**Product:** enclosed, floor-standing CO2 laser cutting plotter

**Who needs it and why**
- Sign makers, schools and small workshops that cut and engrave plywood, acrylic and leather indoors, often in jobs of several hours.

**Performance**
- Working area 600 x 400 mm
- 60 W laser
- Engraving at up to 1,000 mm/s
- Work from thin sheet to 220 mm tall, kept in focus
- 20 kg of work in the machine
- Stock longer than the machine, up to 650 mm wide and 50 mm thick

**Size and handling**
- Floor space, closed: 1,300 mm wide, 1,050 mm deep, with everything that sticks out
- Work is lifted in by hand over an edge no more than 900 mm above the floor
- 150 kg at most; it must be movable across a level workshop floor
- An open door must survive a person leaning 100 N on its free edge

**Safety and surroundings**
- Laser class 1 to EN 60825-1 when closed
- Long stock can't be fully enclosed, so only an authorised person may release that way of working
- Smoke, dust and small offcuts are normal. A cooling-water leak must not reach the electrics.

**Must connect to**
- 230 V mains through an IEC C13 lead, 650 W
- Extraction hose, 150 mm
- Customer's chiller, 8 mm bore hose
- Compressed air, 6 mm hose
- USB

Chiller, compressor and extractor are not part of the product.

**Volume and cost**
- 300 a year
- Works cost aim: €2,800
- No more than €5,000 for tools that serve only this product

**Our shop**
- We are a sheet-metal machine builder. Our longest fold is 1,250 mm.

# The design

**What has to move**

The first choice is whether the work or the light moves. A table under a fixed head needs a top about 720 wide for the 600 area. It then travels 600, so it sweeps 1,320, which is already over the 1,300 limit. It would also have to throw 20 kg of work about at engraving speed. I leave the work still and move two mirrors and a lens.

The source comes next. A sealed metal RF laser of 60 W would by my estimate take the whole €2,800, so I use a water-cooled glass tube, 50 in diameter and 1,000 long. Such tubes are sold by their peak power, and in long jobs this one gives about 50 W. A 1,200 tube would do better, but with the first mirror at one end and the high-voltage end at the other it makes the cabinet about 1,350 wide. I keep the 1,000 tube, provided the buyer accepts the shortfall.

Laid front to back, tube and mirror need about 1,100 of depth, against 1,050 allowed. So the tube lies across the rear, its axis at y 730 and 890 above the floor. The cabinet becomes 1,150 x 850.

The electrics could go under the table. The laser supply with its plugs and bent leads needs about 125 of height there, which would lift the loading edge from 800 to 925. They go upright on a partition in the lower right bay instead. That makes the right column 250 wide and the left one 150, with a 750 opening between.

**A fast head on a light gantry**

The head, its carriage, its share of chain and the motor's rotor act like about 1.3 kg. A 0.9 N m stepper on a 20-tooth, 3 mm pitch pulley (radius 9.55) holds 0.9 / 0.00955 = 94 N. I count on 31 N at full speed. After friction that leaves about 20 m/s², so reaching 1,000 mm/s takes 1² / (2 x 20) = 25 mm at each end.

The gantry is a 40 x 30 x 5 aluminium box on plates 800 apart. Its second moment is 70,000 mm⁴, so a 10 N head bends it 10 x 800³ / (48 x 70,000 x 70,000) = 0.02 mm. Miniature 15 rails with long ball carriages guide both axes.

For Y, two motors could lose steps separately and rack the gantry. I use one double-shaft motor in the middle of the rear, with a 417 half shaft to a belt on each side. At 60 N running, each shaft twists by 0.04 mm at the belt. Because the shafts are equally long, both sides lag nearly alike. A motor at one end would lose that.

**Lifting 20 kg and staying level**

The table and its load come to about 28 kg, or 275 N. Four Tr14 x 3 screws carry it, and one toothed belt joins them so that no corner can run ahead. Four separate motors would need four drivers, and one lost step would tilt the table. The 1.9 N m motor drives through 16:32 teeth: 1.9 x 2 x 2π / 0.003 x 0.28 efficiency gives about 2,200 N holding. I reckon on half of that when running, four times the need. The screws' lead angle is about 4 degrees, below the friction angle of about 6 when greased, so the table stays up without a brake. Its 250 of travel covers the 220 asked.

**Long stock and closed doors**

Flaps at front and rear fold level on to stop plates and leave a passage 738 x 61. With full nuts on the flaps' locks, a 50 thick piece with its top in focus would clear the studs by only 0.3. So the studs are cut to 7.2 and take thin nuts, which leaves 3.3 over the cams' magnets. The side doors and the front panel turn on the same kind of pivot and have telescopic stays. On a lower side door, 100 N on the edge acts 250 from the pivot and the stays act at 60, so each of the two takes about 210 N.

Eight guards have reed switches with two contacts each, in two chains. With plain relays, stuck contacts could let the laser fire with a door open. So both chains go to a monitored safety relay, at a higher price, which cuts the laser supply's mains as well as its protection input. A water-flow switch in the return also has to close before the laser fires. Ordinary cutting takes a key too, so a second switch with its own key bridges the two flaps alone. Their plugs differ from those of the other guards, so no other guard can be bridged by mistake. With the flaps bridged the machine is class 4. EN 60825-1 then asks for a visible or audible warning while the laser is live; it isn't in the model yet and has to be added.

**Sheet, and little tooling**

At 300 a year and €5,000, press tools for doors and panels are out. The cabinet is laser-cut, folded and welded DC01, mostly 1.2 thick. It has about 5 m² of skin; 2 mm sheet would add 6.3 kg/m², or 32 kg, and break the mass limit. The deck under the rails and tube is 2 mm. The longest fold is the tube wall's, 1,148, inside our 1,250. Doors are pans with 15 mm flanges, which stiffen them without separate frames.

The stand is welded 40 x 40 x 1.5 tube. Welded steel is powder coated, and threads, seats and earth points that must stay bare are masked. Small brackets are folded and zinc plated. Head and mirror parts are milled or turned aluminium, the fine adjusters turned brass. The tube's cradles are milled acetal, because 600 a year don't pay for a mould. The window is laser-cut acrylic, bent warm to the lid's curve. The table's slats are an extruded section.

I buy motors, rails, belts, screws, bearings, optics, tube, supplies, controller, safety relay, locks, stays, castors and gas springs.

**Leads, water and smoke**

One drag chain runs beside the right Y rail and a second behind the gantry. They carry the motor, sensor, probe and pointer leads and the air hose. The high-voltage lead runs alone. Leads leave the tube's bay through sealed glands, and spilt water drains through deck and floor beside the electrics. The partition is meant to keep smoke off the boards, and two fans in the lower right door move air through that bay.

**Putting it together and getting back in**

The welded cabinet goes on its stand, then come electrics, switches and the chamber's doors. Lift and table frame follow, then the Y beams, the gantry and head, and the tube. The remaining side doors, the hatch and the lid come next. The slats and honeycomb slide in from the rear before the rear flap is hung. For service, the 1,000 tube lifts out through a 1,050 hatch opening. With the lift housings' screws out, a new belt slips under them, one corner after another.

**Check against the brief**

- Area 600 x 400: met, with 604 x 404 between buffers.
- 60 W: met as the tube's peak rating; missed in long jobs, at about 50 W. A longer tube breaks the width limit, so I ask the buyer whether 50 W will do.
- 1,000 mm/s: missed at the edges. The run-up leaves about 550 of the 600 at full speed. The rest would take 50 more travel and a longer gantry; is 550 enough for the buyer?
- Work 220 tall: met, 250.
- 20 kg: met, 275 N against about 1,100 N running.
- Long stock 650 x 50: to be tested. The passage is 738 x 61, and a 50 thick piece with its top in focus clears the open flaps by 3.3. Welded sheet can take up part of that, so the trial has to pass a full 50 over both flaps. Only the holder of the second key can release this way of working.
- Floor space: met, 1,180 of 1,300 wide with castors swung out, 930 of 1,050 deep over handle and exhaust.
- Loading edge 900: met, 800.
- Mass 150 kg: specified at 120 kg, but my tally of parts is about 129 kg. Both are inside; to be weighed.
- Moving it: to be tested. Castors are chosen as if three of the four bear. Even at the 150 kg limit that is 150 / 3 = 50 kg each, against 60 kg rated. An uneven spot can still let the stiff stand rock on two, with about 65 kg on each for a moment. That is over the rating: unless the maker allows it, stronger castors go in. The trial has to cross such a spot.
- 100 N on an open door: to be tested, above all the upper doors with one stay each. A lean on a lower door's corner can put nearly 420 N on one stay, so its end stop has to be rated for that.
- Class 1: to be tested, including the window under a stray beam and scatter through the left door's air slots. The safety relay has to be tried with each guard opened in turn, and with each chain bridged.
- Water kept from the electrics: to be tested with a spill.
- Smoke, dust and offcuts: to be tested. Offcuts drop into a lift-out tray and roofs shield the lift belt, but the grommets into the electrics bay are open round their leads. If smoke gets in, they must be sealed.
- 230 V, 650 W: to be tested. The laser supply is rated at 450 W, and the 24 V loads come to about 150 W before their supply's losses. The connections are met: C14 inlet, 150 spigot, 8 mm water and 6 mm air unions, USB B socket.
- Fold length: met, 1,148 of 1,250.
- €2,800 and €5,000: not costed. Glass tube, folded sheet, open-loop steppers and unmoulded parts serve them; the safety relay and the second key switch add to the first. Both sums are due before release, with the slats' extrusion die in the second.

Two more points are open. The light's path grows by about 1 m from the nearest corner to the farthest, so the spot will vary a little; cuts at both corners must show whether it takes a beam expander. The steppers have no encoders, so a lost step goes unnoticed until the next homing. If a long engraving loses any, closed-loop motors are needed.

The model that follows has neither a longer tube nor more travel for the run-up. I won't release it until the laser warning for long stock is in and the buyer has agreed to the power and the engraving speed.

design.py (build123d, millimetres) builds the pieces and their assembly, and ends with product, the parts list, where each made piece names the folder of its shop programs. Its other words: bodies: what moves as one, the first standing still; joins: how the copies of a body hold; joints: a tree, each at 0 in the pose drawn; stops: copies that meet at the end of a range; loops: pins that close a linkage; couples: gears, screws, belts and cables; cables: drawn only; order: each copy with the way it comes from, and how far; show: about six seconds of the product at work; carries: the load of its use; yearly: how many are made in a year; spec: the ratings, loads, sizes and flows of such a product; drives: what moves each axis; tools: tool points with their payload. Part 1 of 5:

FILE: design.py
"""Enclosed CO2 laser cutter and engraver, 600 x 400, 60 W. Sizes run from the floor under the front left corner: x to the right, y to the rear."""
import math
from collections import defaultdict, namedtuple
from contextlib import contextmanager

from build123d import *


WIDTH, DEPTH, HEIGHT = 1150, 850, 1000
SKIN, PLATE, THICK, SLAB = 1.2, 2, 3, 6  # sheet gauges; a bend's inside radius is one thickness
# Sheet that isn't tumbled is deburred by hand before coating: cut edges broken 0.2 to 0.3, outside seams dressed flush
CLEAR = {3: 3.4, 4: 4.5, 5: 5.5, 6: 6.6, 8: 9, 12: 13.5}  # ISO 273 clearance holes
ACCESS = {5: 11, 6: 11, 8: 14}  # lets a head through to the far wall of a tube
PITCH = {3: 0.5, 4: 0.7, 5: 0.8, 6: 1, 8: 1.25, 12: 1.75}  # ISO 261 coarse threads
CLINCH = {3: (4.2, 6.3, 1.5), 4: (5.4, 7.9, 2), 5: (6.4, 8.7, 2), 6: (8.7, 11, 4)}  # self-clinching nuts: hole, body, height
TAP_DEPTH, SUNK_HEAD = {3: 6, 4: 11, 5: 10, 6: 14}, 2.24  # blind threads; ISO 10642 heads, in diameters
TAPPING_PILOT = 3.2  # for 4.2 sheet-metal screws
DOWEL_D, DOWEL_L = 4, 10  # ISO 2338, in reamed holes

# Stand
TUBE, TUBE_WALL, TUBE_R, VENT = 40, 1.5, 3, 4
LOW_Z, BASE_Z = 74, 360  # under the low frame; top of the stand
CROSS_BAR_Y = (290, DEPTH - 290)
PAD = 4  # foot and castor plates
CASTOR_Y, CASTOR_PAD, CASTOR_HOLES, CASTOR_WHEEL, CASTOR_TRAIL = 125, 66, 48, 50, 23
CASTOR_H = LOW_Z - PAD
FOOT_D, FOOT_H, FOOT_RAISED = 60, 28, 14  # the feet are screwed up clear of the floor
STAND_BOLTS = [(x, y) for x in (66, WIDTH - 66) for y in (TUBE / 2, DEPTH - TUBE / 2)]

# Cabinet
FLOOR_Z = BASE_Z + SKIN
LEFT_X, RIGHT_X = 150, 900  # the opening between the columns
MID_X, OPENING = (LEFT_X + RIGHT_X) / 2, RIGHT_X - LEFT_X
ROOF_R, ROOF_SLOPE, CROWN_Y = 2800, 11, 560  # the roof is level behind CROWN_Y
RETURN, FLANGE, LIP, GAP = 20, 15, 10, 2  # columns' returns, doors' flanges, stop lips, gap round each door
HEEL, EAR = 3.5, 38  # gap under a door, where its heel swings; depth of what carries a stay, stop or switch
SILL_Z, PANEL_Z, FLAP_Z, TOP_RAIL_Z = 398, 610, (638, 738), 797
RAIL_H = FLAP_Z[0] - PANEL_Z
LID_Y, LID_Z, HATCH_Y, HATCH_X = 600, 800, 690, 50
HATCH_Z = FLAP_Z[1] + RAIL_H
UPPER_Y, UPPER_Z, UPPER_MARGIN = (45, 595), 766, 44  # upper side openings; their top follows the roof
LOWER_Y, LOWER_Z = (80, 806), (414, 690)
GRILLE_PITCH, BAR_LOCK_Y = 420, 405
FAN_HOLES, FAN_HOLE, FAN_T, FAN_GUARD_T = 105, 4.4, 25, 2  # standard 120 fan
COVER, COVER_Z, COVER_HOLES = (130, 196), 868, (112, 178)  # over the tube's ends
PORT_Y, PORT_Z, PANEL_HOLE = 24, (541, 583, 625), 22.3
KEYPAD_AT, KEYPAD, KEYPAD_HOLE = (1025, 145), (160, 110), (146, 96)
STOP_AT, KEY_AT, START_AT, STOP_PLATE = (1070, 265), (990, 265), (1122, 205), (60, PANEL_HOLE, 1)
BRIDGE_AT = (940, 310)  # the second key switch, for long stock
DECK_Z, DECK_HOLE = 758, (730, 510)
DRAIN_AT, DRAIN_D = (860, 790), 20  # spilt water leaves through deck and floor, beside the electrics bay
WALL_Y, PARTITION_X, CHEEK_Z = 650, 965, 909
EXHAUST_D, EXHAUST_L, EXHAUST_Z, EXHAUST_HOLES = 150, 40, 500, 156  # for 150 hose
INLET_AT, AIR_AT, WATER_AT = (1080, 450), (1038, 700), ((125, 680), (45, 680))  # rear wall
INLET_HOLE, INLET_SCREWS, BULKHEAD = (27.5, 47.5), 40, 12  # IEC 60320 C14 inlet; hose unions

# Lid, doors and locks
WINDOW_W, WINDOW_Y, WINDOW_LAP, WINDOW_T = 520, (150, 490), 24, 3
WINDOW_STUDS = [(i * (WINDOW_W + WINDOW_LAP) / 2, sum(WINDOW_Y) / 2 + j * (WINDOW_Y[1] - WINDOW_Y[0] + WINDOW_LAP) / 2) for i in (-1, 0, 1) for j in (-1, 0, 1) if i or j]
HANDLE_W, HANDLE_OUT, HANDLE_D, HANDLE_R, HANDLE_Z = 128, 34, 10, 14, 828
HINGE_L, HINGE_LEAF, HINGE_T, HINGE_R, HINGE_PIN, HINGE_HOLES = 50, 25, 2, 4.5, 5, (30, 15)
HINGE_X = (MID_X - 330, MID_X + 330)  # beside the lid's ribs
PIVOT_IN, PIVOT_DEEP, PIVOT_D, PIVOT_L, PIVOT_THREAD = 20, 9, 8, 12, 11  # doors turn on ISO 7379 shoulder screws
PIVOT_HOLE, PIVOT_BOSS, PIVOT_WASHER = 8.3, (12, 6, 12), (12, 8.4, 1)
DOUBLER = (110, 12)  # stiffens a door at its pivot
STAY_L, STAY_STROKE, STAY_DEEP, STAY_ARMS = 185, 60, 26, (58, 186)  # pulled out; its eyes on door and cabinet, from the pivot
STAY_PLATE_Z, FLAP_STOP_Z = (560, 620), (FLAP_Z[0] + HEEL + PIVOT_IN + FLANGE - PIVOT_DEEP, 725)
LOCK_IN, LOCK_PITCH, LOCK_D, LOCK_FLATS, CAM = 27, 490, 19, 16, 35
FLAP_LOCK_Z, LONG_CAM = 676, 79  # a flap's cams reach up behind the rail above it
LOCK_GRIP, KEY_BOW, KEY_OUT = FLANGE + SKIN, (26, 24, 5), 29.5
LOCK_STUD = 7.2  # cut short, so that thick stock clears the open flaps
CAM_W, CAM_RAMP, CAM_ANGLE = 18, 1, 20  # a lead-in on each edge
RIB_IN, RIB_H = 14, 36
STRUT_L, STRUT_FOOT, STRUT_TOP = 265, (345, 918), (516, 984)  # extended length; y and z of the balls
LID_PIN, LID_OPEN, LID_STOP = (LID_Y, HEIGHT + HINGE_R), 70, (537, 954)  # the ribs' tails meet a boss on each cheek
LID_SWITCH_AT, MAGNET_GAP = (150, 929), 4
SWITCH_OFF, SWITCH_DEEP = 36, 27  # a door's reed switch lies beside the magnet on its locked cam
CAM_MAGNET = {"Lock cam": 24, "Long cam": 73}  # from the lock
LID_PAD, LID_PAD_PITCH = (100, 12, LID_Z - TOP_RAIL_Z), 520

# Guides and belts: miniature rail 15, HTD belts, NEMA 23 motors
X_TRAVEL, Y_TRAVEL, Z_TRAVEL, OVERRUN = 600, 400, 250, 2
BED_Y = 300  # middle of the working area
HEAD_X, HEAD_Y = 424, 339
BEAM_W, BEAM_H, BEAM_WALL, HEAD_T = 40, 30, 5, 8
GUIDE_H, GUIDE_PITCH, CARRIAGE_L, CARRIAGE_HOLES = 16, 40, 58.8, 25
CARRIAGE_THREAD, CARRIAGE_SINK = 4, 1.2  # heads sunk so far leave their screws 0.8 off the threads' floor
CARRIAGE_CONE = SUNK_HEAD * 3 + 2 * CARRIAGE_SINK
X_RAIL_L, Y_RAIL_L, GANTRY_L, Y_BEAM_ENDS = 680, 480, 870, (40, 640)
RAIL_SPAN, AHEAD = 800, 48  # between the Y rails; the lens ahead of the X rail
RAIL_X = (MID_X - RAIL_SPAN / 2, MID_X + RAIL_SPAN / 2)
RAIL_Y, GANTRY_Y = BED_Y + AHEAD, HEAD_Y + AHEAD
Y_BOLTS, GANTRY_BOLTS = (55, 630), 54
Y_DOWELS, GANTRY_DOWELS = (80, 600), [(-27, -11), (27, 11)]  # they set X square to Y
DOWEL_SLOT = (DOWEL_D + 1, DOWEL_D + 0.03)  # each end plate's second dowel stands in a slot of the gantry beam that points at the first
Y_RAIL_Z = DECK_Z + BEAM_H
END_PLATE_Z = Y_RAIL_Z + GUIDE_H
GANTRY_Z = END_PLATE_Z + SLAB
X_RAIL_Z = GANTRY_Z + BEAM_H
HEAD_Z = X_RAIL_Z + GUIDE_H
BUFFER, BUFFER_OFF = 10, 13
BELT_W = 15
HTD = {3: (0.38, 0.8, 1.1), 5: (0.57, 1.17, 1.8)}  # by pitch: land inside the pitch line, back outside it, tooth height
AXIS_TEETH, LIFT_TEETH, LIFT_MOTOR_TEETH = 20, 32, 16
AXIS_R, LIFT_R, LIFT_MOTOR_R = 3 * AXIS_TEETH / math.tau, 5 * LIFT_TEETH / math.tau, 5 * LIFT_MOTOR_TEETH / math.tau
BELT_BACK = AXIS_R + HTD[3][1]
HUB_L, PULLEY_MID, PULLEY_L = 7.5, 17, 26.5
X_PULLEY_H, Y_PULLEY_H = GUIDE_H + HEAD_T + BELT_BACK, BEAM_H + GUIDE_H - BELT_BACK
X_CENTRES, Y_CENTRES, Y_SHAFT_Y = 783, 552, 612
MOTOR_W, MOTOR_HOLES, MOTOR_PILOT, MOTOR_SHAFT, SHAFT_D, FLAT = 56.4, 47.14, 38.1, 21, 8, 0.5
X_MOTOR_L, Y_MOTOR_L, Z_MOTOR_L = 51, 56, 76
MOTOR_FOOT = [(x, y - MOTOR_SHAFT) for x in (-16, 16) for y in (-9, 9)]
BLOCK_W, BLOCK_T, BLOCK_H, BLOCK_BOLTS = 36, 20, 50, 22
BELT_OUT = BEAM_W / 2 + BLOCK_T + 1 + PULLEY_MID  # Y belts, outboard of their rails
HALF_SHAFT_L = RAIL_SPAN / 2 + BELT_OUT + 9 - Y_MOTOR_L / 2 - MOTOR_SHAFT - 1
FORK_L, FORK_W, FORK_H, FORK_GAP, FORK_BACK, FORK_PIN, FORK_BOLTS = 30, 30, 14, 20, 8, 23, 13
IDLER_BACK, IDLER_FOOT, IDLER_SCREWS = 33, 22, 20  # from the bracket's back to the pin and to its screws
CLAMP, CLAMP_SCREWS, CLAMP_GROOVES, CLAMP_GROOVE = (36, 32, 5), 24, 11, (2, 1.25)
SENSOR, SENSOR_HOLES, SENSOR_REACH = (18, 30, 10), 10, 24  # the last from its screws to its sensing end
SENSOR_GAP, SENSOR_SPOT = 1, 18  # a home sensor sees aluminium at 1.6; a limit sensor looks out of its side, so far from its screws
SENSOR_DROP = SENSOR_REACH + SENSOR_GAP - GUIDE_H
X_SENSOR_X, Y_SENSOR_Y = 845, 568
CHAIN_W, CHAIN_H, CHAIN_PITCH, CHAIN_WALL, CHAIN_MID, CHAIN_R = 28, 16, 20, 2, 8.5, 25
X_CHAIN_X, X_CHAIN_LINKS, X_CHAIN_BACK = 545, 16, 51
Y_CHAIN_X, Y_CHAIN_Y, Y_CHAIN_LINKS = 1030, 335, 12
X_CHAIN_TURN, Y_CHAIN_TURN = 278, 221
TRAY_X, TRAY_DROP, TRAY_SCREWS, CHAIN_RISE = (190, 875), 11, (230, 430, 630, 830), 24

# Table and lift
FOCUS_Z, WORK = 730, (400, 300, 3)
TABLE, TABLE_TUBE, TABLE_CROSS = (720, 500), 25, 230
HONEYCOMB, CELL = (680, 480, 12), 25  # coarse cells
BLADES, BLADE_PITCH, BLADE_T, BLADE_H = 16, 44, 3, 23
BLADE_L, BLADE_NOTCH = 520, (4, 5)  # a notch at each end hooks over the comb
TABLE_Z = FOCUS_Z - WORK[2] - HONEYCOMB[2] - BLADE_H - TABLE_TUBE  # underside of the frame, the work in focus
LIFT_Y = (BED_Y - 170, BED_Y + 170)
LIFT_AT = [(x, y) for x in RAIL_X for y in LIFT_Y]
LIFT_D, LIFT_LEAD, JOURNAL = 14, 3, 10  # Tr14 x 3
NUT_D, NUT_L, NUT_FLANGE, NUT_HOLES = 24, 28, 46, 35
ARM_REACH, ARM_BOLTS = (RAIL_SPAN - TABLE[0] + TABLE_TUBE) / 2, 30
LIFT_BED_W, LIFT_BED_Z = 74, FLOOR_Z + PLATE
HOUSING_HOLE, THICK_WASHER = 6, (12, 4.3, 1.6)  # play to set a lift screw plumb, bridged by a DIN 7349 washer
HOUSING, HOUSING_BOLTS = (82, 36, 10), 66  # its screws stand clear of the pulley: with them out, a new belt slips under it
LIFT_FOOT_Z = LIFT_BED_Z + HOUSING[2] - 8  # under the 6000 bearing
Z_RANGE = [WORK[2] - Z_TRAVEL - OVERRUN, WORK[2] + OVERRUN]
NUT_LOW_Z, NUT_TOP_Z = [TABLE_Z - 2 * SLAB + end for end in Z_RANGE]  # the nut's underside at its stops
LIFT_PULLEY_Z = NUT_LOW_Z - PULLEY_L
LIFT_MOTOR_Y, LIFT_MOTOR_Z, MOTOR_BED_Z = 620, LIFT_PULLEY_Z + 2 * PULLEY_MID + THICK + 1, FLOOR_Z + THICK
SADDLE_W, SADDLE_SCREWS = 84, (116, 32)
ROLLER_D, ROLLER_W = 50, 20  # on the belt's back
ROLLER_R = ROLLER_D / 2 + HTD[5][1]
ROLLER_AT = [(MID_X + s * (LIFT_MOTOR_R + ROLLER_R), LIFT_Y[1] + LIFT_R + ROLLER_R) for s in (1, -1)]
POST_H = LIFT_PULLEY_Z + PULLEY_MID - 7 - MOTOR_BED_Z
COLLAR, COLLAR_BORE = (22, 10), SHAFT_D + 0.1
GUARD_L, GUARD_SPAN, GUARD_H, GUARD_ROOF = 660, 375, 52, 24  # over the lift belt's long runs
SCRAP_TRAY = (640, 366, 25)

# Optics
RAY_Z, RAY_X, LASER_Y = 890, 70, 730
LASER_D, LASER_L, LASER_X, LINER = 50, 1000, 118, 2
CRADLE_BORE = LASER_D + 2 * 0.85 * LINER  # squeezes the liner by 15%
CRADLE_X, CRADLE_W, CRADLE_T, CRADLE_SCREWS, CAP_H = (360, 880), 96, 16, 82, 34
CRADLE_H, JACK_STUDS, JACK_L, JACK_IN = 62, 32, 45, 12  # nuts on two studs set a cradle 5 up or down
STAND_W, STAND_H, STAND_T, STAND_SCREWS = 50, RAY_Z - GANTRY_Z, 8, 24
STAND_SLOT = (40, 14)  # 12 clear at 45 degrees, for a beam of 5 to 7
RISER_H, RISER_W, RISER_L, RISER_SCREWS = GANTRY_Z - DECK_Z, 80, 50, 104
MIRROR_D, MIRROR_T, MIRROR_LIP, MIRROR_BACK = 25, 3, 1.5, 3.5  # the last from the fixed face to the mirror's
HOLDER, HOLDER_T, HOLDER_HOLE, RING_THREAD, FINE = 45, 10, 21, 27, 1
ADJUSTERS, PULL_SCREWS = [(-17, 17), (17, 17), (17, -17)], [(-8, 19), (19, -8)]
ADJUSTER_L, ADJUSTER_PITCH, KNURL_D, MIRROR_SEAT = 22, 0.35, 10, MIRROR_D + 0.2
TIP_SEAT, TIP_SINKS = 3.2, 0.4  # the corner adjuster's cone stands in a hole, and locates the holder
SPRING_D, SPRING_WIRE, SPRING_COILS, SPRING_FREE, SPRING_L = 5.2, 0.7, 4, 10.5, 8
MIRROR_BLOCK_X, MIRROR_BLOCK_SCREWS, RAY_BORE = (-24, 14), [(-17, 16), (-17, -16)], 14
HEAD_PLATE_W, HEAD_PLATE_BACK, BRACKET_SCREWS = 50, 35, [(-7, 24), (7, 24)]
SLEEVE_D, SLEEVE_L, BARREL_D, BARREL_L, BARREL_BORE, HEAD_THREAD = 33, 62, 25, 83, 15, 22
THUMB_Z = 8 - SLEEVE_L  # the thumb screw passes under the gantry beam, wherever the sleeve's thread stops
NOZZLE_D, NOZZLE_L, NOZZLE_BODY, ORIFICE, STANDOFF, AIR_PORT = 28, 30, 16, 2.5, 7, (9.73, 0.907)  # G1/8
LENS_D, LENS_T, FOCAL = 18, 2, 50.8
NOZZLE_Z = FOCUS_Z + STANDOFF + NOZZLE_L
LENS_SEAT = FOCUS_Z + FOCAL + LENS_T - NOZZLE_Z - SKIN
POINTER_KNEE, POINTER_ALONG = 20, 12
PROBE_BACK, PROBE_H, PROBE_REACH, PROBE_STROKE = 24, 24, 33, 4  # its tip leads the nozzle by 1.8
LAMP_L, LAMP_Z = 560, 960
FLOW_AT, FLOW_SCREWS = (250, 808), 36
HATCH_SWITCH_AT, HATCH_SWITCH_RISE = (1000, 808), 20  # it sees its magnet over the steel lip
HOSE_D, HOSE_ON, CLIP_H = 11, 12, 4  # water hose, and how far it is pushed on; a clipped lead from its wall

# Electrics on the partition: y and z of each unit, and its screws from there
BOARD, BOARD_HOLES, BOARD_RISE = (130, 110, 1.6), [(x, y) for x in (-60, 60) for y in (-50, 50)], 8
GUARDS = ("front flap", "rear flap", "front panel", "lower left door", "upper left door", "upper right door", "lid", "hatch")
BOARD_ROWS = {47: GUARDS, 30: ("status", "relay", "protection", "flow", "key"), -46: ("supply", "controller", "fan 1", "fan 2", "lamp switch", "lamp", "pointer")}
BOARD_TERMINALS = {name: (112 * ((k + 0.5) / len(names) - 0.5), y) for y, names in BOARD_ROWS.items() for k, name in enumerate(names)}
BAY = {
    "Stepper driver": ([(145, 660), (270, 660), (395, 660)], [(-55, 0), (55, 0)]),
    "Controller": ([(175, 500)], [(x, y) for x in (-78, 78) for y in (-45, 45)]),
    "Laser supply": ([(675, 500)], [(x, y) for x in (-95, 95) for y in (-74, 74)]),
    "Contactor": ([(480, 535)], [(-15, -36), (15, 36)]),
    "Mains filter": ([(495, 445)], [(0, -24), (0, 24)]),
    "Safety relay": ([(532, 527)], [(0, -54), (0, 54)]),  # after the filter, which is lowered past its place
    "Terminal strip": ([(370, 445)], [(-47, 0), (47, 0)]),
    "Long duct": ([(440, 608)], [(-300, 0), (0, 0), (300, 0)]),
    "Short duct": ([(288, 505)], [(0, -60), (0, 60)]),
}
SUPPLY_AT, SUPPLY_HOLES = (640, 690), [(x, y) for x in (-75, 75) for y in (-25, 25)]
BOARD_AT, EARTH_AT = (380, 525), (790, 392)
PARTITION_GROMMETS = {"lift": (560, 392), "front": (30, 700), "rear": (785, 725)}
BAY_BOND, DECK_BOND, WALL_BOND, DOOR_BOND = (700, 392), (1100, 470), (120, 965), 250  # earth straps of the right doors and the hatch
COVER_BONDS, COVER_STUD = [(40, 800), (WIDTH - 40, 800)], (0, -63)  # and of the tube's end covers
Z_SENSOR_Z = (TABLE_Z + WORK[2] - Z_TRAVEL - SLAB - SENSOR_SPOT, TABLE_Z + WORK[2] - SENSOR_SPOT)
GROMMET_HOLE = 30
DECK_GROMMETS = {"chain": (Y_CHAIN_X, 620), "deck": (1085, 620), "panel": (1090, 330), "out": (WATER_AT[0][0], 788), "in": (WATER_AT[1][0], 788)}
GLAND_D, GLANDS = 12, {"anode": (1088, 800), "hatch": (1028, 690), "cathode": (1055, 690), "flow": (1090, 690)}  # seal the leads that pass from the tube's bay to the electrics

ACROSS, ABOUT, FLIP, HERE = Rot(0, 0, 90), Rot(0, 0, 180), Rot(180, 0, 0), Location()
UP, DOWN = (Align.CENTER, Align.CENTER, Align.MIN), (Align.CENTER, Align.CENTER, Align.MAX)


# ---------------------------------------------------------------- Sections and features that many pieces share

def seat(origin, z, x=None):
    """A place whose z points along z."""
    return Plane(origin, x_dir=x or ((0, 1, 0) if z[0] else (1, 0, 0)), z_dir=z).location


def grid(dx, dy, at=(0, 0)):
    """The corners of a rectangle, or a pair of points if one side is 0."""
    return sorted({(at[0] + i * dx / 2, at[1] + j * dy / 2) for i in (-1, 1) for j in (-1, 1)})


def shifted(at, points):
    return [(at[0] + u, at[1] + v) for u, v in points]


def drill(d, points, on=Location(), depth=None, tip=False):
    """Holes into the face `on` of the part being built: through, or so deep."""
    with Locations(*[on * Pos(*p) for p in points]):
        if depth is None:
            Hole(d / 2)
        else:
            Cylinder(d / 2, depth, align=DOWN, mode=Mode.SUBTRACT)
        if tip:
            with Locations((0, 0, -depth)):
                Cone(0, d / 2, 0.3 * d, align=DOWN, mode=Mode.SUBTRACT)


def slots(d, play, points, depth):
    """Slots along y, from z = 0 up, in which a screw can be set so far either way."""
    with BuildSketch() as shape:
        with Locations(*points):
            SlotCenterToCenter(2 * play, CLEAR[d], rotation=90)
    extrude(shape.sketch, amount=depth, mode=Mode.SUBTRACT)


def tap_blind(d, points, on):
    """Blind threads, their core holes three pitches deeper."""
    drill(d - PITCH[d], points, on, TAP_DEPTH[d] + 3 * PITCH[d], tip=True)
    drill(d, points, on, TAP_DEPTH[d])


def block(x, y, z, mode=Mode.ADD):
    """A box between the given limits."""
    with Locations((min(x), min(y), min(z))):
        Box(abs(x[1] - x[0]), abs(y[1] - y[0]), abs(z[1] - z[0]), align=Align.MIN, mode=mode)


def both(size):
    return -size / 2, size / 2


def outline(points, radii=()):
    """A polygon, with a radius at each corner that has one."""
    turn = sum(a[0] * b[1] - a[1] * b[0] for a, b in zip(points, [*points[1:], points[0]]))
    with BuildSketch() as shape:
        Polygon(*(points if turn > 0 else points[::-1]), align=None)
        for point, radius in zip(points, radii):
            if radius:
                fillet(shape.vertices().sort_by_distance((*point, 0))[0], radius)
    return shape.sketch


def folded(points, t):
    """The section of a sheet that lies to the left of a line of corners; a third number is a rolled corner's outer radius."""
    line = [Vector(*p[:2]) for p in points]
    ways = [(b - a).normalized() for a, b in zip(line, line[1:])]
    near, far = [], []
    for point, at, a, b in zip(points, line, [ways[0], *ways], [*ways, ways[-1]]):
        across = at + Vector(-a.Y - b.Y, a.X + b.X) * (t / (1 + a.dot(b)))
        outer, turn = point[2] if len(point) > 2 else 2 * t, a.cross(b).Z
        radii = (0, 0) if abs(turn) < 1e-9 else (outer, outer - t) if turn > 0 else (outer - t, outer)
        near.append(((at.X, at.Y), radii[0]))
        far.append(((across.X, across.Y), radii[1]))
    return outline(*zip(*near, *far[::-1]))


def turned(*points):
    """A half section, radius and height, ready to revolve about z."""
    return Plane.XZ * outline(points)


def ring(outer, bore, length, edge=0.3):
    with BuildPart() as part:
        Cylinder(outer / 2, length, align=UP)
        if edge:
            chamfer(part.edges().filter_by(GeomType.CIRCLE), edge)
        Hole(bore / 2)
    return part.part


def roof_line(down=0):
    """Knee and front corner of the roof's profile, so far under its outside."""
    knee = CROWN_Y - (ROOF_R - down) * math.tan(math.radians(ROOF_SLOPE / 2))
    return (knee, HEIGHT - down, ROOF_R - down), (0, HEIGHT - down - knee * math.tan(math.radians(ROOF_SLOPE)))


def under_roof(down, y=(0, DEPTH), z=0):
    """The side view of what lies above z and so far under the roof."""
    knee, front = roof_line(down)
    with BuildSketch() as side:
        add(outline([knee[:2], front, (0, z), (DEPTH, z), (DEPTH, HEIGHT - down)], [knee[2]]))
        with Locations((y[0], 0)):
            Rectangle(y[1] - y[0], HEIGHT + 1, align=Align.MIN, mode=Mode.INTERSECT)
    return side.sketch


def roof_angle(y):
    return math.degrees(math.asin((CROWN_Y - y) / ROOF_R))


def on_roof(x, y, down=0):
    return Pos(x, CROWN_Y, HEIGHT - ROOF_R) * Rot(roof_angle(y), 0, 0) * Pos(0, 0, ROOF_R - down)


def hinge_holes(y, side):
    """The screws of both butt hinges' leaves on one side of the pin at y."""
    return [p for x in HINGE_X for p in grid(HINGE_HOLES[0], 0, (x, y + side * HINGE_HOLES[1]))]


def square_tube(size, length):
    """Steel tube along x, with a vent for welding in its underside."""
    with BuildPart() as tube:
        with BuildSketch(Plane.YZ):
            RectangleRounded(size, size, TUBE_R)
            RectangleRounded(size - 2 * TUBE_WALL, size - 2 * TUBE_WALL, TUBE_R - TUBE_WALL, mode=Mode.SUBTRACT)
        extrude(amount=length / 2, both=True)
        drill(VENT, [(0, 0)], seat((0, 0, -size / 2), (0, 0, -1)), 2 * TUBE_WALL)
    return tube.part


# ---------------------------------------------------------------- Stand

def make_long_tube():
    return square_tube(TUBE, WIDTH - 2 * TUBE)


TOP_TUBE_HOLES = sorted({(x - WIDTH / 2, 0) for x, _ in STAND_BOLTS})


def make_top_tube():
    with BuildPart() as tube:
        add(make_long_tube())
        drill(CLEAR[8], TOP_TUBE_HOLES)
        drill(ACCESS[8], TOP_TUBE_HOLES, depth=TUBE)
    return tube.part


def make_side_tube():
    return square_tube(TUBE, DEPTH - 2 * TUBE)


LOW_TUBE_HOLES, LOW_TUBE_HOLE = [p for x in both(DEPTH - 2 * CASTOR_Y) for p in grid(CASTOR_HOLES, 0, (x, (TUBE - CASTOR_PAD + CASTOR_HOLES) / 2))], 11.5


def make_low_tube():
    """Has room for the castor pads' nuts."""
    with BuildPart() as tube:
        add(make_side_tube())
        drill(LOW_TUBE_HOLE, LOW_TUBE_HOLES, FLIP * Pos(0, 0, TUBE / 2), 2 * TUBE_WALL)
    return tube.part


def make_leg():
    return square_tube(TUBE, BASE_Z - LOW_Z - PAD)


def make_foot_plate():
    with BuildPart() as plate:
        with BuildSketch():
            RectangleRounded(TUBE, TUBE, TUBE_R)
        extrude(amount=PAD)
        drill(CLEAR[12], [(0, 0)])
    return plate.part


def make_castor_pad():
    with BuildPart() as plate:
        with BuildSketch():
            RectangleRounded(CASTOR_PAD, CASTOR_PAD, 5)
        extrude(amount=PAD)
        drill(CLINCH[6][0], grid(CASTOR_HOLES, CASTOR_HOLES))
    return plate.part


# ---------------------------------------------------------------- Cabinet: one weldment, its panels drawn from the cabinet's corner

HOUSING_SCREWS = [p for at in LIFT_AT for p in grid(0, HOUSING_BOLTS, at)]
SADDLE_AT = grid(*SADDLE_SCREWS, (MID_X, LIFT_MOTOR_Y))
STAND_OFF = (MIRROR_BACK + STAND_T / 2) * math.sqrt(0.5)  # a mirror stand's middle from its mirror, along x and y
Y_MOTOR_AT = Pos(MID_X - Y_MOTOR_L / 2, Y_SHAFT_Y) * Rot(0, 0, -90)
RISERS = [Pos(RAY_X + STAND_OFF, LASER_Y - STAND_OFF, DECK_Z) * Rot(0, 0, 45), *[Pos(x, LASER_Y, DECK_Z) for x in CRADLE_X]]


def make_floor():
    with BuildPart() as floor:
        with BuildSketch():
            RectangleRounded(WIDTH, DEPTH, 2 * SKIN, align=Align.MIN)
        extrude(amount=SKIN)
        drill(CLEAR[8], STAND_BOLTS + HOUSING_SCREWS)
        drill(ACCESS[5], SADDLE_AT)
        drill(DRAIN_D, [DRAIN_AT])
        drill(CLEAR[5], ROLLER_AT)
    return floor.part


def side_shell(column):
    """A side wall at x = 0, folded round into a front and a rear column."""
    with BuildPart() as shell:
        with BuildSketch(Plane.XY.offset(FLOOR_Z)):
            add(folded([(column, DEPTH - RETURN), (column, DEPTH), (0, DEPTH), (0, 0), (column, 0), (column, RETURN)], SKIN))
        extrude(amount=HEIGHT - FLOOR_Z)
        extrude(Plane.YZ * under_roof(SKIN), amount=column, mode=Mode.INTERSECT)
        block((HATCH_X, column), (HATCH_Y, DEPTH), (HATCH_Z, HEIGHT), Mode.SUBTRACT)
        with BuildSketch(Plane.YZ):
            add(under_roof(UPPER_MARGIN, UPPER_Y, UPPER_Z))
            with Locations((LOWER_Y[0], LOWER_Z[0])):
                Rectangle(LOWER_Y[1] - LOWER_Y[0], LOWER_Z[1] - LOWER_Z[0], align=Align.MIN)
            with Locations((LASER_Y, COVER_Z)):
                RectangleRounded(COVER[0] - 34, COVER[1] - 34, 5)
        extrude(amount=SKIN, mode=Mode.SUBTRACT)
        drill(TAPPING_PILOT, grid(*COVER_HOLES, (LASER_Y, COVER_Z)), Plane.YZ.offset(SKIN).location, SKIN)
        for y, z in ((RETURN, EAR), STAY_PLATE_Z), ((RETURN, EAR), FLAP_STOP_Z), ((DEPTH - RETURN, DEPTH - EAR), FLAP_STOP_Z):
            block((column - SKIN, column), y, z)
        drill(PIVOT_HOLE, FRONT_PIVOTS, Plane.YZ.offset(column).location, SKIN)
    return shell.part


FRONT_PIVOTS = [(y, z + HEEL + PIVOT_IN) for y, z in ((PIVOT_DEEP, SILL_Z), (PIVOT_DEEP, FLAP_Z[0]), (DEPTH - PIVOT_DEEP, FLAP_Z[0]))]
REAR_INSIDE = Plane.XZ.offset(SKIN - DEPTH).location


def make_left_shell():
    with BuildPart() as shell:
        add(side_shell(LEFT_X))
        drill(BULKHEAD + 0.4, WATER_AT, REAR_INSIDE, SKIN)
    return shell.part


def make_right_shell():
    with BuildPart() as shell:
        add(side_shell(WIDTH - RIGHT_X))
        mirror(about=Plane.YZ.offset(WIDTH / 2), mode=Mode.REPLACE)
        drill(PANEL_HOLE, [(PORT_Y, z) for z in PORT_Z], Plane.YZ.offset(WIDTH).location, SKIN)
        drill(BULKHEAD + 0.4, [AIR_AT], REAR_INSIDE, SKIN)
        drill(CLEAR[3], grid(INLET_SCREWS, 0, INLET_AT), REAR_INSIDE, SKIN)
        with Locations(REAR_INSIDE * Pos(*INLET_AT)):
            Box(*INLET_HOLE, SKIN, align=DOWN, mode=Mode.SUBTRACT)
    return shell.part


def roof_strip(x0, x1):
    with BuildPart() as roof:
        extrude(Plane.YZ.offset(x0) * folded([(DEPTH, HEIGHT), *roof_line()], SKIN), amount=x1 - x0)
        block((HATCH_X, WIDTH - HATCH_X), (HATCH_Y - GAP, DEPTH), (HATCH_Z, HEIGHT), Mode.SUBTRACT)
    return roof.part


def make_left_roof():
    return roof_strip(0, LEFT_X)


def make_right_roof():
    with BuildPart() as roof:
        add(roof_strip(RIGHT_X, WIDTH))
        with Locations(on_roof(*KEYPAD_AT)):
            Box(*KEYPAD_HOLE, 10, mode=Mode.SUBTRACT)
        for at in (STOP_AT, KEY_AT, START_AT, BRIDGE_AT):
            drill(PANEL_HOLE, [(0, 0)], on_roof(*at))
    return roof.part


def make_roof_bridge():
    front, rear = LID_Y + GAP, HATCH_Y - GAP
    with BuildPart() as bridge:
        extrude(Plane.YZ.offset(LEFT_X) * folded([(rear, HEIGHT - FLANGE), (rear, HEIGHT), (front, HEIGHT), (front, HEIGHT - FLANGE)], SKIN), amount=OPENING)
        drill(CLINCH[4][0], hinge_holes(LID_Y, 1) + hinge_holes(HATCH_Y, -1), Pos(0, 0, HEIGHT), SKIN)
    return bridge.part


def make_cheek():
    """Hangs under the roof on each side of the lid, and carries a gas spring."""
    with BuildPart() as cheek:
        extrude(Plane.YZ * under_roof(SKIN, (RETURN, WALL_Y), CHEEK_Z), amount=THICK)
        drill(CLEAR[6], [STRUT_FOOT, LID_STOP], Plane.YZ.location)
        drill(3, grid(SENSOR_HOLES, 0, LID_SWITCH_AT), Plane.YZ.location)
    return cheek.part


STRUT_BOSS, STOP_BOSS = (16, 6, RIB_IN), (16, 6, RIB_IN + 4)


def make_strut_boss():
    return ring(*STRUT_BOSS)


def make_stop_boss():
    return ring(*STOP_BOSS)


def make_pivot_boss():
    """Welded behind the wall that the pivot's shoulder passes through; the shoulder seats on its face."""
    return ring(*PIVOT_BOSS)


STAY_BOSS = (14, 6, STRUT_BOSS[2] - GAP - SKIN - THICK)


def make_stay_boss():
    return ring(*STAY_BOSS)


def make_stay_plate():
    """Backs a column's return where the front panel's stay pulls."""
    with BuildPart() as plate:
        block((0, THICK), (THICK, EAR), STAY_PLATE_Z)
    return plate.part


def make_flap_stop():
    """A flap shuts on its front edge; open and level, the flap's heel bears on its lower edge."""
    with BuildPart() as plate:
        block(both(SLAB), (FLANGE, EAR), FLAP_STOP_Z)
    return plate.part


def chain_screws(links):
    return [(CHAIN_PITCH / 4, 0), ((links - 0.25) * CHAIN_PITCH, 0)]


Y_BELT_X = (RAIL_X[0] - BELT_OUT, RAIL_X[1] + BELT_OUT)
DECK_NUTS = {
    3: [(Y_CHAIN_X, Y_CHAIN_Y + u) for u, _ in chain_screws(Y_CHAIN_LINKS)] + grid(SENSOR_HOLES, 0, HATCH_SWITCH_AT),
    4: [
        *[tuple((Y_MOTOR_AT * Pos(*p)).position)[:2] for p in MOTOR_FOOT],
        *[p for x in Y_BELT_X for p in grid(IDLER_SCREWS, 0, (x, Y_SHAFT_Y - Y_CENTRES - IDLER_BACK + IDLER_FOOT))],
        *[tuple((at * Pos(*p)).position)[:2] for at in RISERS for p in grid(RISER_SCREWS, 0)],
        *grid(0, FLOW_SCREWS, FLOW_AT),
        DECK_BOND,
    ],
    6: [(x, y) for x in RAIL_X for y in Y_BOLTS],
}
FLAP_SWITCH_NUTS = [p for y in (SWITCH_DEEP, DEPTH - SWITCH_DEEP) for p in grid(0, SENSOR_HOLES, (MID_X + LOCK_PITCH / 2 + SWITCH_OFF, y))]
PANEL_SWITCH_NUTS = grid(0, SENSOR_HOLES, (SWITCH_OFF, SWITCH_DEEP))
PARTITION_NUTS = {3: shifted(BOARD_AT, BOARD_HOLES), 4: [p for places, holes in BAY.values() for at in places for p in shifted(at, holes)] + [EARTH_AT, BAY_BOND]}


def make_deck():
    with BuildPart() as deck:
        with BuildSketch() as plan:
            with Locations((SKIN, SKIN)):
                Rectangle(WIDTH - 2 * SKIN, DEPTH - 2 * SKIN, align=Align.MIN)
            chamfer(plan.vertices(), 3)
            with Locations(*[(x, y) for x in (LEFT_X - 1, RIGHT_X + 1) for y in (0, DEPTH)]):  # round the columns' returns
                Rectangle(4, 2 * RETURN + 2, mode=Mode.SUBTRACT)
            with Locations((MID_X, BED_Y)):
                RectangleRounded(*DECK_HOLE, 3, mode=Mode.SUBTRACT)
            with Locations(*[(MID_X, y) for y in LIFT_Y]):  # the lift screws slide in from the middle
                SlotCenterToCenter(RAIL_SPAN, 20, mode=Mode.SUBTRACT)
            with Locations((RAIL_X[0], Y_DOWELS[1])):  # a hole and a slot place the left Y beam
                SlotCenterToCenter(2, DOWEL_D + 0.1, rotation=90, mode=Mode.SUBTRACT)
            with Locations((RAIL_X[1], Y_DOWELS[0])):  # the right one follows the gantry sideways until it is bolted
                SlotCenterToCenter(2, DOWEL_D + 0.1, mode=Mode.SUBTRACT)
        extrude(amount=-PLATE)
        drill(DOWEL_D + 0.1, [(RAIL_X[0], Y_DOWELS[0])])
        drill(DOWEL_D + 2, [(RAIL_X[1], Y_DOWELS[1])])
        drill(GROMMET_HOLE, DECK_GROMMETS.values())
        drill(GLAND_D + 0.2, GLANDS.values())
        drill(DRAIN_D, [DRAIN_AT])
        drill(CLINCH[3][0], FLAP_SWITCH_NUTS)
        for d, points in DECK_NUTS.items():
            drill(CLINCH[d][0], points)
    return deck.part


def make_partition():
    """Shuts the electrics off from the fumes, and is their backplate."""
    with BuildPart() as wall:
        block((SKIN, DEPTH - SKIN), (FLOOR_Z, DECK_Z - PLATE), (0, PLATE))
        for d, points in PARTITION_NUTS.items():
            drill(CLINCH[d][0], points)
        slots(3, 3, [p for z in Z_SENSOR_Z for p in grid(SENSOR_HOLES, 0, (LIFT_Y[1], z))], PLATE)
        drill(CLEAR[4], shifted(SUPPLY_AT, SUPPLY_HOLES))
        drill(GROMMET_HOLE, PARTITION_GROMMETS.values())
    return wall.part


def make_tube_wall():
    top = HEIGHT - SKIN
    with BuildPart() as wall:
        extrude(Plane.YZ.offset(SKIN) * folded([(WALL_Y + FLANGE, top), (WALL_Y, top), (WALL_Y, DECK_Z)], SKIN), amount=WIDTH - 2 * SKIN)
        front = Plane.XZ.offset(-WALL_Y).location
        drill(30, [(RAY_X, RAY_Z)], front, SKIN)  # for the beam
        drill(CLINCH[4][0], [WALL_BOND, *COVER_BONDS], front, SKIN)
        drill(TAPPING_PILOT, grid(LAMP_L + 16, 0, (MID_X, LAMP_Z)), front, SKIN)
    return wall.part


def front_rail(height, lipped):
    """A channel between the columns; cams turn in behind its flanges, and a lip stops a door."""
    top = [(LOCK_GRIP - SKIN, height + LIP), (LOCK_GRIP - SKIN, height)] if lipped else [(LOCK_GRIP, height)]
    with BuildPart() as rail:
        extrude(Plane.YZ * folded([*top, (0, height), (0, 0), (LOCK_GRIP, 0)], SKIN), amount=OPENING / 2, both=True)
    return rail.part


def make_sill():
    return front_rail(SILL_Z - FLOOR_Z, False)


def make_top_rail():
    return front_rail(TOP_RAIL_Z - FLAP_Z[1], False)


def make_lipped_rail():
    return front_rail(RAIL_H, True)


def make_panel_rail():
    """Its lip hangs behind the front panel, and an ear carries that panel's reed switch."""
    with BuildPart() as rail:
        add(front_rail(RAIL_H, True))
        mirror(about=Plane.XY.offset(RAIL_H / 2), mode=Mode.REPLACE)
        block((SWITCH_OFF - 12, SWITCH_OFF + 12), (LOCK_GRIP, EAR), (RAIL_H - SKIN, RAIL_H))
        drill(CLINCH[3][0], PANEL_SWITCH_NUTS)
    return rail.part


def make_rear_wall():
    with BuildPart() as wall:
        add(front_rail(FLAP_Z[0] - FLOOR_Z, False))
        face = Plane.XZ.location * Pos(0, EXHAUST_Z - FLOOR_Z)
        drill(EXHAUST_D - 2 * SKIN, [(0, 0)], face, SKIN)
        drill(TAPPING_PILOT, grid(EXHAUST_HOLES, EXHAUST_HOLES), face, SKIN)
    return wall.part


LIFT_BED_NUTS = [p for y in LIFT_Y for p in grid(0, HOUSING_BOLTS, (0, y))]


def make_lift_bed():
    """A channel on the floor that takes two lift screws' load to the stand."""
    half = LIFT_BED_W / 2
    with BuildPart() as bed:
        extrude(Plane.XZ.offset(-RETURN - 2) * folded([(-half, RETURN), (-half, 0), (half, 0), (half, RETURN)], PLATE), amount=2 * RETURN + 4 - DEPTH)
        drill(CLINCH[4][0], LIFT_BED_NUTS)
    return bed.part


def make_motor_bed():
    with BuildPart() as bed:
        block((MID_X - 70, MID_X + 70), (ROLLER_AT[0][1] - 20, LIFT_MOTOR_Y + 40), (0, THICK))
        fillet(bed.edges().filter_by(Axis.Z), 5)
        drill(CLINCH[5][0], SADDLE_AT)
        drill(CLEAR[5], ROLLER_AT)
    return bed.part


def make_belt_guard():
    """Roofs a long run of the lift belt against the spent beam and falling offcuts."""
    with BuildPart() as guard:
        extrude(Plane.YZ * folded([(-LIP, 0), (0, 0), (0, GUARD_H), (-GUARD_ROOF, GUARD_H)], SKIN), amount=GUARD_L / 2, both=True)
    return guard.part


def make_scrap_tray():
    """Lies between the belt guards, and is lifted out through the front panel."""
    return pan(*SCRAP_TRAY)


def door_post(low, high, sill, deep):
    """Stiffens the edge of a side opening, and carries a pivot; a deep one carries a stay too."""
    with BuildPart() as post:
        block(both(THICK), (low - sill - HEEL, high - sill - HEEL), (SKIN - deep, 0))
        drill(PIVOT_HOLE, [(PIVOT_IN, SKIN - PIVOT_DEEP)], Plane.YZ.location)
    return post.part


def make_lower_door_post():
    return door_post(FLOOR_Z + 1, DECK_Z - PLATE - 1, LOWER_Z[0], EAR)


def make_upper_door_post():
    return door_post(DECK_Z + 1, UPPER_Z + 80, UPPER_Z, RETURN)


def make_upper_stay_post():
    return door_post(DECK_Z + 1, HEIGHT - 10, UPPER_Z, EAR)


KEEPER, KEEPER_W = [(FLANGE, 0), (0, 0), (0, SKIN - FLANGE), (-LIP, SKIN - FLANGE)], 40
KEEPER_SWITCH = seat((-SWITCH_OFF, 0, SKIN - SWITCH_DEEP), (0, -1, 0), (0, 0, -1))


def make_keeper():
    """A door's flange shuts on the front of its lip, and the lock's cam turns in behind."""
    with BuildPart() as keeper:
        extrude(Plane.YZ * folded(KEEPER, SKIN), amount=KEEPER_W / 2, both=True)
    return keeper.part


def make_switch_keeper():
    """A keeper with an ear for the door's reed switch."""
    with BuildPart() as keeper:
        add(make_keeper())
        extrude(Plane.YZ * folded([*KEEPER[:2], (0, -LIP)], SKIN), amount=-SWITCH_OFF - 12)
        block((-SWITCH_OFF - 12, 12 - SWITCH_OFF), (0, SKIN), (-LIP, SKIN - EAR))
        drill(CLINCH[3][0], grid(SENSOR_HOLES, 0), KEEPER_SWITCH, SKIN)
    return keeper.part


def make_end_cover():
    with BuildPart() as cover:
        with BuildSketch():
            RectangleRounded(*COVER, 4)
        extrude(amount=SKIN)
        drill(CLEAR[4], grid(*COVER_HOLES))
        drill(4, [COVER_STUD])  # a flush earth stud
    return cover.part


def make_exhaust_flange():
    with BuildPart() as flange:
        with BuildSketch():
            RectangleRounded(EXHAUST_HOLES + 20, EXHAUST_HOLES + 20, 8)
            Circle(EXHAUST_D / 2 - SKIN, mode=Mode.SUBTRACT)
        extrude(amount=SKIN)
        drill(CLEAR[4], grid(EXHAUST_HOLES, EXHAUST_HOLES))
    return flange.part


def make_exhaust_spigot():
    with BuildPart() as spigot:
        Cylinder(EXHAUST_D / 2, EXHAUST_L, align=UP)
        Hole(EXHAUST_D / 2 - SKIN)
    return spigot.part


# ---------------------------------------------------------------- Lid, hatch and doors

def make_lid():
    rear = LID_Y - GAP
    with BuildPart() as lid:
        extrude(Plane.YZ.offset(LEFT_X + GAP) * folded([(rear, HEIGHT - FLANGE), (rear, HEIGHT), *roof_line(), (0, LID_Z), (FLANGE, LID_Z)], SKIN), amount=OPENING - 2 * GAP)
        with BuildSketch(on_roof(MID_X, sum(WINDOW_Y) / 2)):
            RectangleRounded(WINDOW_W, WINDOW_Y[1] - WINDOW_Y[0], 25)
        extrude(amount=20, both=True, mode=Mode.SUBTRACT)
        with Locations(*[on_roof(MID_X + x, y) for x, y in WINDOW_STUDS]):
            Cylinder(2, 10, mode=Mode.SUBTRACT)
        drill(CLINCH[4][0], hinge_holes(LID_Y, -1), Pos(0, 0, HEIGHT), SKIN)
        drill(CLEAR[5], grid(HANDLE_W, 0, (MID_X, HANDLE_Z)), Plane.XZ.location, SKIN)
    return lid.part


def make_lid_rib():
    """Its tail reaches under the bridge, and meets the stop boss when the lid is up."""
    pin, to_boss = Vector(LID_PIN), Vector(LID_STOP) - Vector(LID_PIN)
    edge = to_boss.normalized().rotate(Axis.Z, LID_OPEN + math.degrees(math.asin(STOP_BOSS[0] / 2 / to_boss.length)))
    root, tip, low, back = pin + edge * 70, pin + edge * 87, HEIGHT - RIB_H, WALL_Y - 4
    tail = outline([(LID_Y - 40, low), (root.X, root.Y), (tip.X, tip.Y), (back, tip.Y + 5), (back, low - 13), (LID_Y - 2, low + 19), (LID_Y - 40, low + 19)])
    with BuildPart() as rib:
        with BuildSketch(Plane.YZ) as side:
            add(under_roof(SKIN, (SKIN, LID_Y - 6), LID_Z + 4))
            add(under_roof(RIB_H, (RETURN, LID_Y)), mode=Mode.SUBTRACT)
            add(tail)
            chamfer(side.vertices().group_by(Axis.X)[0].sort_by(Axis.Y)[-1], 4)
        extrude(amount=PLATE)
        drill(CLEAR[6], [STRUT_TOP], Plane.YZ.location)
    return rib.part


def make_window():
    front, rear = WINDOW_Y[0] - WINDOW_LAP, WINDOW_Y[1] + WINDOW_LAP
    with BuildPart() as window:
        with BuildSketch(on_roof(0, rear, SKIN + WINDOW_T / 2) * Rot(90, 0, 0)):
            Rectangle(WINDOW_W + 2 * WINDOW_LAP, WINDOW_T)
        revolve(axis=Axis((0, CROWN_Y, HEIGHT - ROOF_R), (1, 0, 0)), revolution_arc=roof_angle(front) - roof_angle(rear))
        with Locations(*[on_roof(x, y) for x, y in WINDOW_STUDS]):
            Cylinder(CLEAR[5] / 2, 20, mode=Mode.SUBTRACT)  # wide, for the acrylic to grow
    return window.part


def make_handle():
    with BuildPart() as handle:
        with BuildLine(Plane.XZ):
            FilletPolyline((-HANDLE_W / 2, 0), (-HANDLE_W / 2, HANDLE_OUT), (HANDLE_W / 2, HANDLE_OUT), (HANDLE_W / 2, 0), radius=HANDLE_R)
        with BuildSketch():
            with Locations((-HANDLE_W / 2, 0)):
                Circle(HANDLE_D / 2)
        sweep()
        tap_blind(5, grid(HANDLE_W, 0), FLIP)
    return handle.part


def make_lid_pad():
    with BuildPart() as pad:
        Box(*LID_PAD, align=UP)
    return pad.part


def lock_holes(points, on=Location()):
    """Cam lock cut-outs, with two flats."""
    with BuildSketch() as holes:
        with Locations(*points):
            Circle(LOCK_D / 2 + 0.15)
            Rectangle(LOCK_FLATS + 0.3, LOCK_D + 1, mode=Mode.INTERSECT)
    extrude(on * holes.sketch, amount=-SKIN, mode=Mode.SUBTRACT)


HATCH_FACE = seat((MID_X, DEPTH, HATCH_Z + GAP + LOCK_IN), (0, 1, 0), (1, 0, 0))
HATCH_STUD, DOOR_STUD = seat((WALL_BOND[0], HATCH_Y + GAP, HEIGHT - PIVOT_DEEP), (0, 1, 0)), seat((DOOR_BOND, 0, -PIVOT_DEEP), (0, 1, 0), (-1, 0, 0))  # for earth straps


def make_hatch():
    front, low = HATCH_Y + GAP, HATCH_Z + GAP
    with BuildPart() as hatch:
        section = folded([(DEPTH - FLANGE, low), (DEPTH, low), (DEPTH, HEIGHT), (front, HEIGHT), (front, HEIGHT - FLANGE)], SKIN)
        extrude(Plane.YZ.offset(HATCH_X + GAP) * section, amount=WIDTH - 2 * (HATCH_X + GAP))
        drill(CLINCH[4][0], hinge_holes(HATCH_Y, 1), Pos(0, 0, HEIGHT), SKIN)
        drill(4, [(0, 0)], HATCH_STUD * FLIP, SKIN)
        lock_holes([(0, 0)], HATCH_FACE)
    return hatch.part


FLAP = (OPENING - 2 * GAP, FLAP_Z[1] - FLAP_Z[0] - GAP - HEEL)
FRONT_PANEL = (OPENING - 2 * GAP, PANEL_Z - SILL_Z - GAP - HEEL)
LOWER_DOOR = (LOWER_Y[1] - LOWER_Y[0] - 2 * GAP, LOWER_Z[1] - LOWER_Z[0] - GAP - HEEL)
UPPER_DOOR = (UPPER_Y[1] - UPPER_Y[0] - 2 * GAP, on_roof(0, sum(UPPER_Y) / 2).position.Z - UPPER_MARGIN - UPPER_Z - GAP - HEEL)  # its height at the middle
BAR_LOCK = (BAR_LOCK_Y - sum(LOWER_Y) / 2, LOWER_DOOR[1] / 2)
FLAP_LOCKS = grid(LOCK_PITCH, 0, (0, FLAP_LOCK_Z - FLAP_Z[0] - HEEL))
PANEL_LOCK = (0, FLAP_Z[0] - GAP - LONG_CAM - SILL_Z - HEEL)  # the front panel is the clean-out door
RELIEF = 2 * SKIN + 0.3


def pan(width, height, flange):
    """A sheet with four flanges: its face on z = 0, one long edge along x."""
    with BuildPart() as sheet:
        extrude(Plane.YZ * folded([(height, -flange), (height, 0), (0, 0), (0, -flange)], SKIN), amount=width / 2 - RELIEF, both=True)
        ends = folded([(width / 2, -flange), (width / 2, 0), (-width / 2, 0), (-width / 2, -flange)], SKIN)
        extrude(Plane.XZ.offset(-RELIEF) * ends, amount=2 * RELIEF - height)
    return sheet.part


def door_pan(width, height):
    """It turns about its lower edge."""
    with BuildPart() as door:
        add(pan(width, height, FLANGE))
        drill(PIVOT_HOLE, [(PIVOT_IN, -PIVOT_DEEP)], Plane.YZ.location)
    return door.part


def make_flap():
    with BuildPart() as flap:
        add(door_pan(*FLAP))
        lock_holes(FLAP_LOCKS)
    return flap.part


def make_front_panel():
    with BuildPart() as panel:
        add(door_pan(*FRONT_PANEL))
        lock_holes([PANEL_LOCK])
    return panel.part


def make_lower_right_door():
    with BuildSketch() as grille:
        for radius in (16, 25, 34, 43, 52):
            bridge = math.degrees(5 / radius)
            for start in range(45, 360, 90):
                SlotArc(Edge.make_circle(radius, start_angle=start + bridge, end_angle=start + 90 - bridge), 5)
    with BuildPart() as door:
        add(door_pan(*LOWER_DOOR))
        for at in grid(GRILLE_PITCH, 0, (0, LOWER_DOOR[1] / 2)):
            extrude(Pos(*at) * grille.sketch, amount=SKIN, both=True, mode=Mode.SUBTRACT)
            drill(CLEAR[4], grid(FAN_HOLES, FAN_HOLES, at))
        drill(4, [(0, 0)], DOOR_STUD * FLIP, SKIN)
        lock_holes([BAR_LOCK])
    return door.part

def make_lower_left_door():
    with BuildPart() as door:
        add(door_pan(*LOWER_DOOR))
        with BuildSketch():  # fresh air for the extractor
            with Locations((0, 80)), GridLocations(110, 14, 5, 5):
                SlotOverall(80, 5)
        extrude(amount=-SKIN, mode=Mode.SUBTRACT)
        lock_holes([(0, LOWER_DOOR[1] - LOCK_IN)])
    return door.part


def upper_door():
    half, middle = UPPER_DOOR[0] / 2, sum(UPPER_Y) / 2
    face = Pos(-middle, -UPPER_Z - HEEL) * under_roof(UPPER_MARGIN + GAP)
    with BuildPart() as door:
        extrude(Plane.XZ.offset(-RELIEF) * folded([(half, -FLANGE), (half, 0), (-half, 0), (-half, -FLANGE)], SKIN), amount=UPPER_Z - HEIGHT)
        extrude(Plane.YZ * folded([(FLANGE, 0), (0, 0), (0, -FLANGE)], SKIN), amount=half - RELIEF, both=True)
        extrude(face, amount=-FLANGE, mode=Mode.INTERSECT)
        drill(PIVOT_HOLE, [(PIVOT_IN, -PIVOT_DEEP)], Plane.YZ.location)
        lock_holes([(0, UPPER_DOOR[1] - LOCK_IN)])
    return door.part


def make_upper_right_door():
    with BuildPart() as door:
        add(upper_door())
        drill(4, [(0, 0)], DOOR_STUD * FLIP, SKIN)
    return door.part


def make_upper_left_door():
    with BuildPart() as door:
        add(upper_door())
        mirror(about=Plane.YZ, mode=Mode.REPLACE)
    return door.part


def make_door_doubler():
    """Lies inside a side door's end flange."""
    with BuildPart() as bar:
        block(both(THICK), (5, 5 + DOUBLER[0]), (-FLANGE, DOUBLER[1] - FLANGE))
        drill(PIVOT_HOLE, [(PIVOT_IN, -PIVOT_DEEP)], Plane.YZ.location)
    return bar.part


def make_stay_doubler():
    """A doubler with an ear for the stay."""
    end, eye = 5 + DOUBLER[0], PIVOT_IN + STAY_ARMS[0]
    corners = [(5, DOUBLER[1] - FLANGE), (end, DOUBLER[1] - FLANGE), (end, -FLANGE), (eye + 10, 2 - EAR), (eye - 10, 2 - EAR), (5, -FLANGE)]
    with BuildPart() as bar:
        extrude(Plane.YZ * outline(corners, [0, 0, 3, 6, 6, 3]), amount=THICK / 2, both=True)
        drill(PIVOT_HOLE, [(PIVOT_IN, -PIVOT_DEEP)], Plane.YZ.location)
        drill(CLEAR[6], [(eye, -STAY_DEEP)], Plane.YZ.location)
    return bar.part


def lock_cam(reach):
    half, run = CAM_W / 2, CAM_RAMP / math.tan(math.radians(CAM_ANGLE))
    with BuildPart() as bar:
        block(both(CAM_W), (-half, reach), (-THICK, 0))
        fillet(bar.edges().filter_by(Axis.Z), 5)
        for side in (-1, 1):
            extrude(Plane.XZ * outline([(side * half, -CAM_RAMP), (side * half, 0), (side * (half - run), 0)]), amount=reach, both=True, mode=Mode.SUBTRACT)
        Box(8.2, 8.2, 2 * THICK, mode=Mode.SUBTRACT)
    return bar.part


def make_lock_cam():
    return lock_cam(CAM)


def make_long_cam():
    return lock_cam(LONG_CAM)


def make_latch_bar():
    """The long cam of the lock in the middle of the electrics' door."""
    return lock_cam(LOWER_DOOR[1] - BAR_LOCK[1] + CAM - LOCK_IN)


# ---------------------------------------------------------------- Table and lift

def make_table_rail():
    return square_tube(TABLE_TUBE, TABLE[0])


def make_table_bar():
    return square_tube(TABLE_TUBE, TABLE[1] - 2 * TABLE_TUBE)


TABLE_SIDE_HOLES = [p for y in LIFT_Y for p in grid(ARM_BOLTS, 0, (y - BED_Y, 0))]


def make_table_side():
    with BuildPart() as tube:
        add(make_table_bar())
        drill(CLEAR[6], TABLE_SIDE_HOLES)
        drill(ACCESS[5], TABLE_SIDE_HOLES, FLIP, TABLE_TUBE)
    return tube.part


def make_blade_comb():
    with BuildPart() as comb:
        block(both(BLADES * BLADE_PITCH), (5 - TABLE_TUBE, 12), both(PLATE))
        with GridLocations(BLADE_PITCH, 0, BLADES, 1):
            block(both(BLADE_T + 0.6), (BLADE_NOTCH[1] - 1, 12), both(PLATE), Mode.SUBTRACT)
    return comb.part


BLADE = [(-BLADE_T / 2, 0), (BLADE_T / 2, 0), (BLADE_T / 2, BLADE_H - 5), (0.5, BLADE_H), (-0.5, BLADE_H), (-BLADE_T / 2, BLADE_H - 5)]
BLADE_NOTCHES = grid(TABLE[1] + PLATE, 0)


def make_blade():
    with BuildPart() as blade:
        extrude(Plane.YZ * outline(BLADE), amount=BLADE_L / 2, both=True)
        with Locations(*BLADE_NOTCHES):
            block(both(BLADE_NOTCH[0]), both(BLADE_T), (0, BLADE_NOTCH[1]), Mode.SUBTRACT)
    return blade.part


def make_table_arm():
    with BuildPart() as arm:
        block((-28, ARM_REACH + TABLE_TUBE / 2), both(50), (0, SLAB))
        fillet(arm.edges().filter_by(Axis.Z), 5)
        drill(NUT_D + 0.6, [(0, 0)])
        drill(CLEAR[4], grid(0, NUT_HOLES))
        drill(5, grid(0, ARM_BOLTS, (ARM_REACH, 0)))
    return arm.part


def bearing_seat(top, d, depth, shoulder):
    """A seat with a lead-in, whose shoulder touches the outer ring only."""
    revolve(turned((0, 0), (shoulder / 2, 0), (shoulder / 2, top - depth), (d / 2, top - depth), (d / 2, top - 0.4), (d / 2 + 0.4, top), (0, top)), Axis.Z, mode=Mode.SUBTRACT)


LIFT_SEAT, SHAFT_SEAT = (25.98, 8, 22), (21.98, 14, 19)  # press seats for ISO 15 bearings: one 6000; two 608


def make_lift_housing():
    with BuildPart() as housing:
        with BuildSketch():
            RectangleRounded(*HOUSING[:2], 12)
        extrude(amount=HOUSING[2])
        bearing_seat(HOUSING[2], *LIFT_SEAT)
        drill(HOUSING_HOLE, grid(HOUSING_BOLTS, 0))
    return housing.part


LIFT_SPACER = (14, JOURNAL + 0.2, LIFT_PULLEY_Z - LIFT_FOOT_Z - LIFT_SEAT[1])


def make_lift_spacer():
    return ring(*LIFT_SPACER)


def make_stop_collar():
    with BuildPart() as collar:
        add(ring(COLLAR[0], COLLAR_BORE, COLLAR[1]))
        drill(4, [(0, COLLAR[1] / 2)], Plane.YZ.offset(COLLAR[0] / 2).location, COLLAR[0] / 2)
    return collar.part


def hat(width, height, span, t):
    return Plane.XZ * folded([(span / 2, t), (width / 2, t), (width / 2, height), (-width / 2, height), (-width / 2, t), (-span / 2, t)], t)


def motor_holes(on):
    """NEMA 23 face."""
    drill(MOTOR_PILOT + 0.4, [(0, 0)], on, THICK)
    drill(CLEAR[5], grid(MOTOR_HOLES, MOTOR_HOLES), on, THICK)


def make_motor_saddle():
    height = LIFT_MOTOR_Z - MOTOR_BED_Z
    with BuildPart() as saddle:
        extrude(hat(SADDLE_W, height, SADDLE_SCREWS[0] + 20, THICK), amount=32, both=True)
        motor_holes(Pos(0, 0, height))
        slots(5, 6, grid(*SADDLE_SCREWS), THICK)  # it slides back to tighten the belt
    return saddle.part
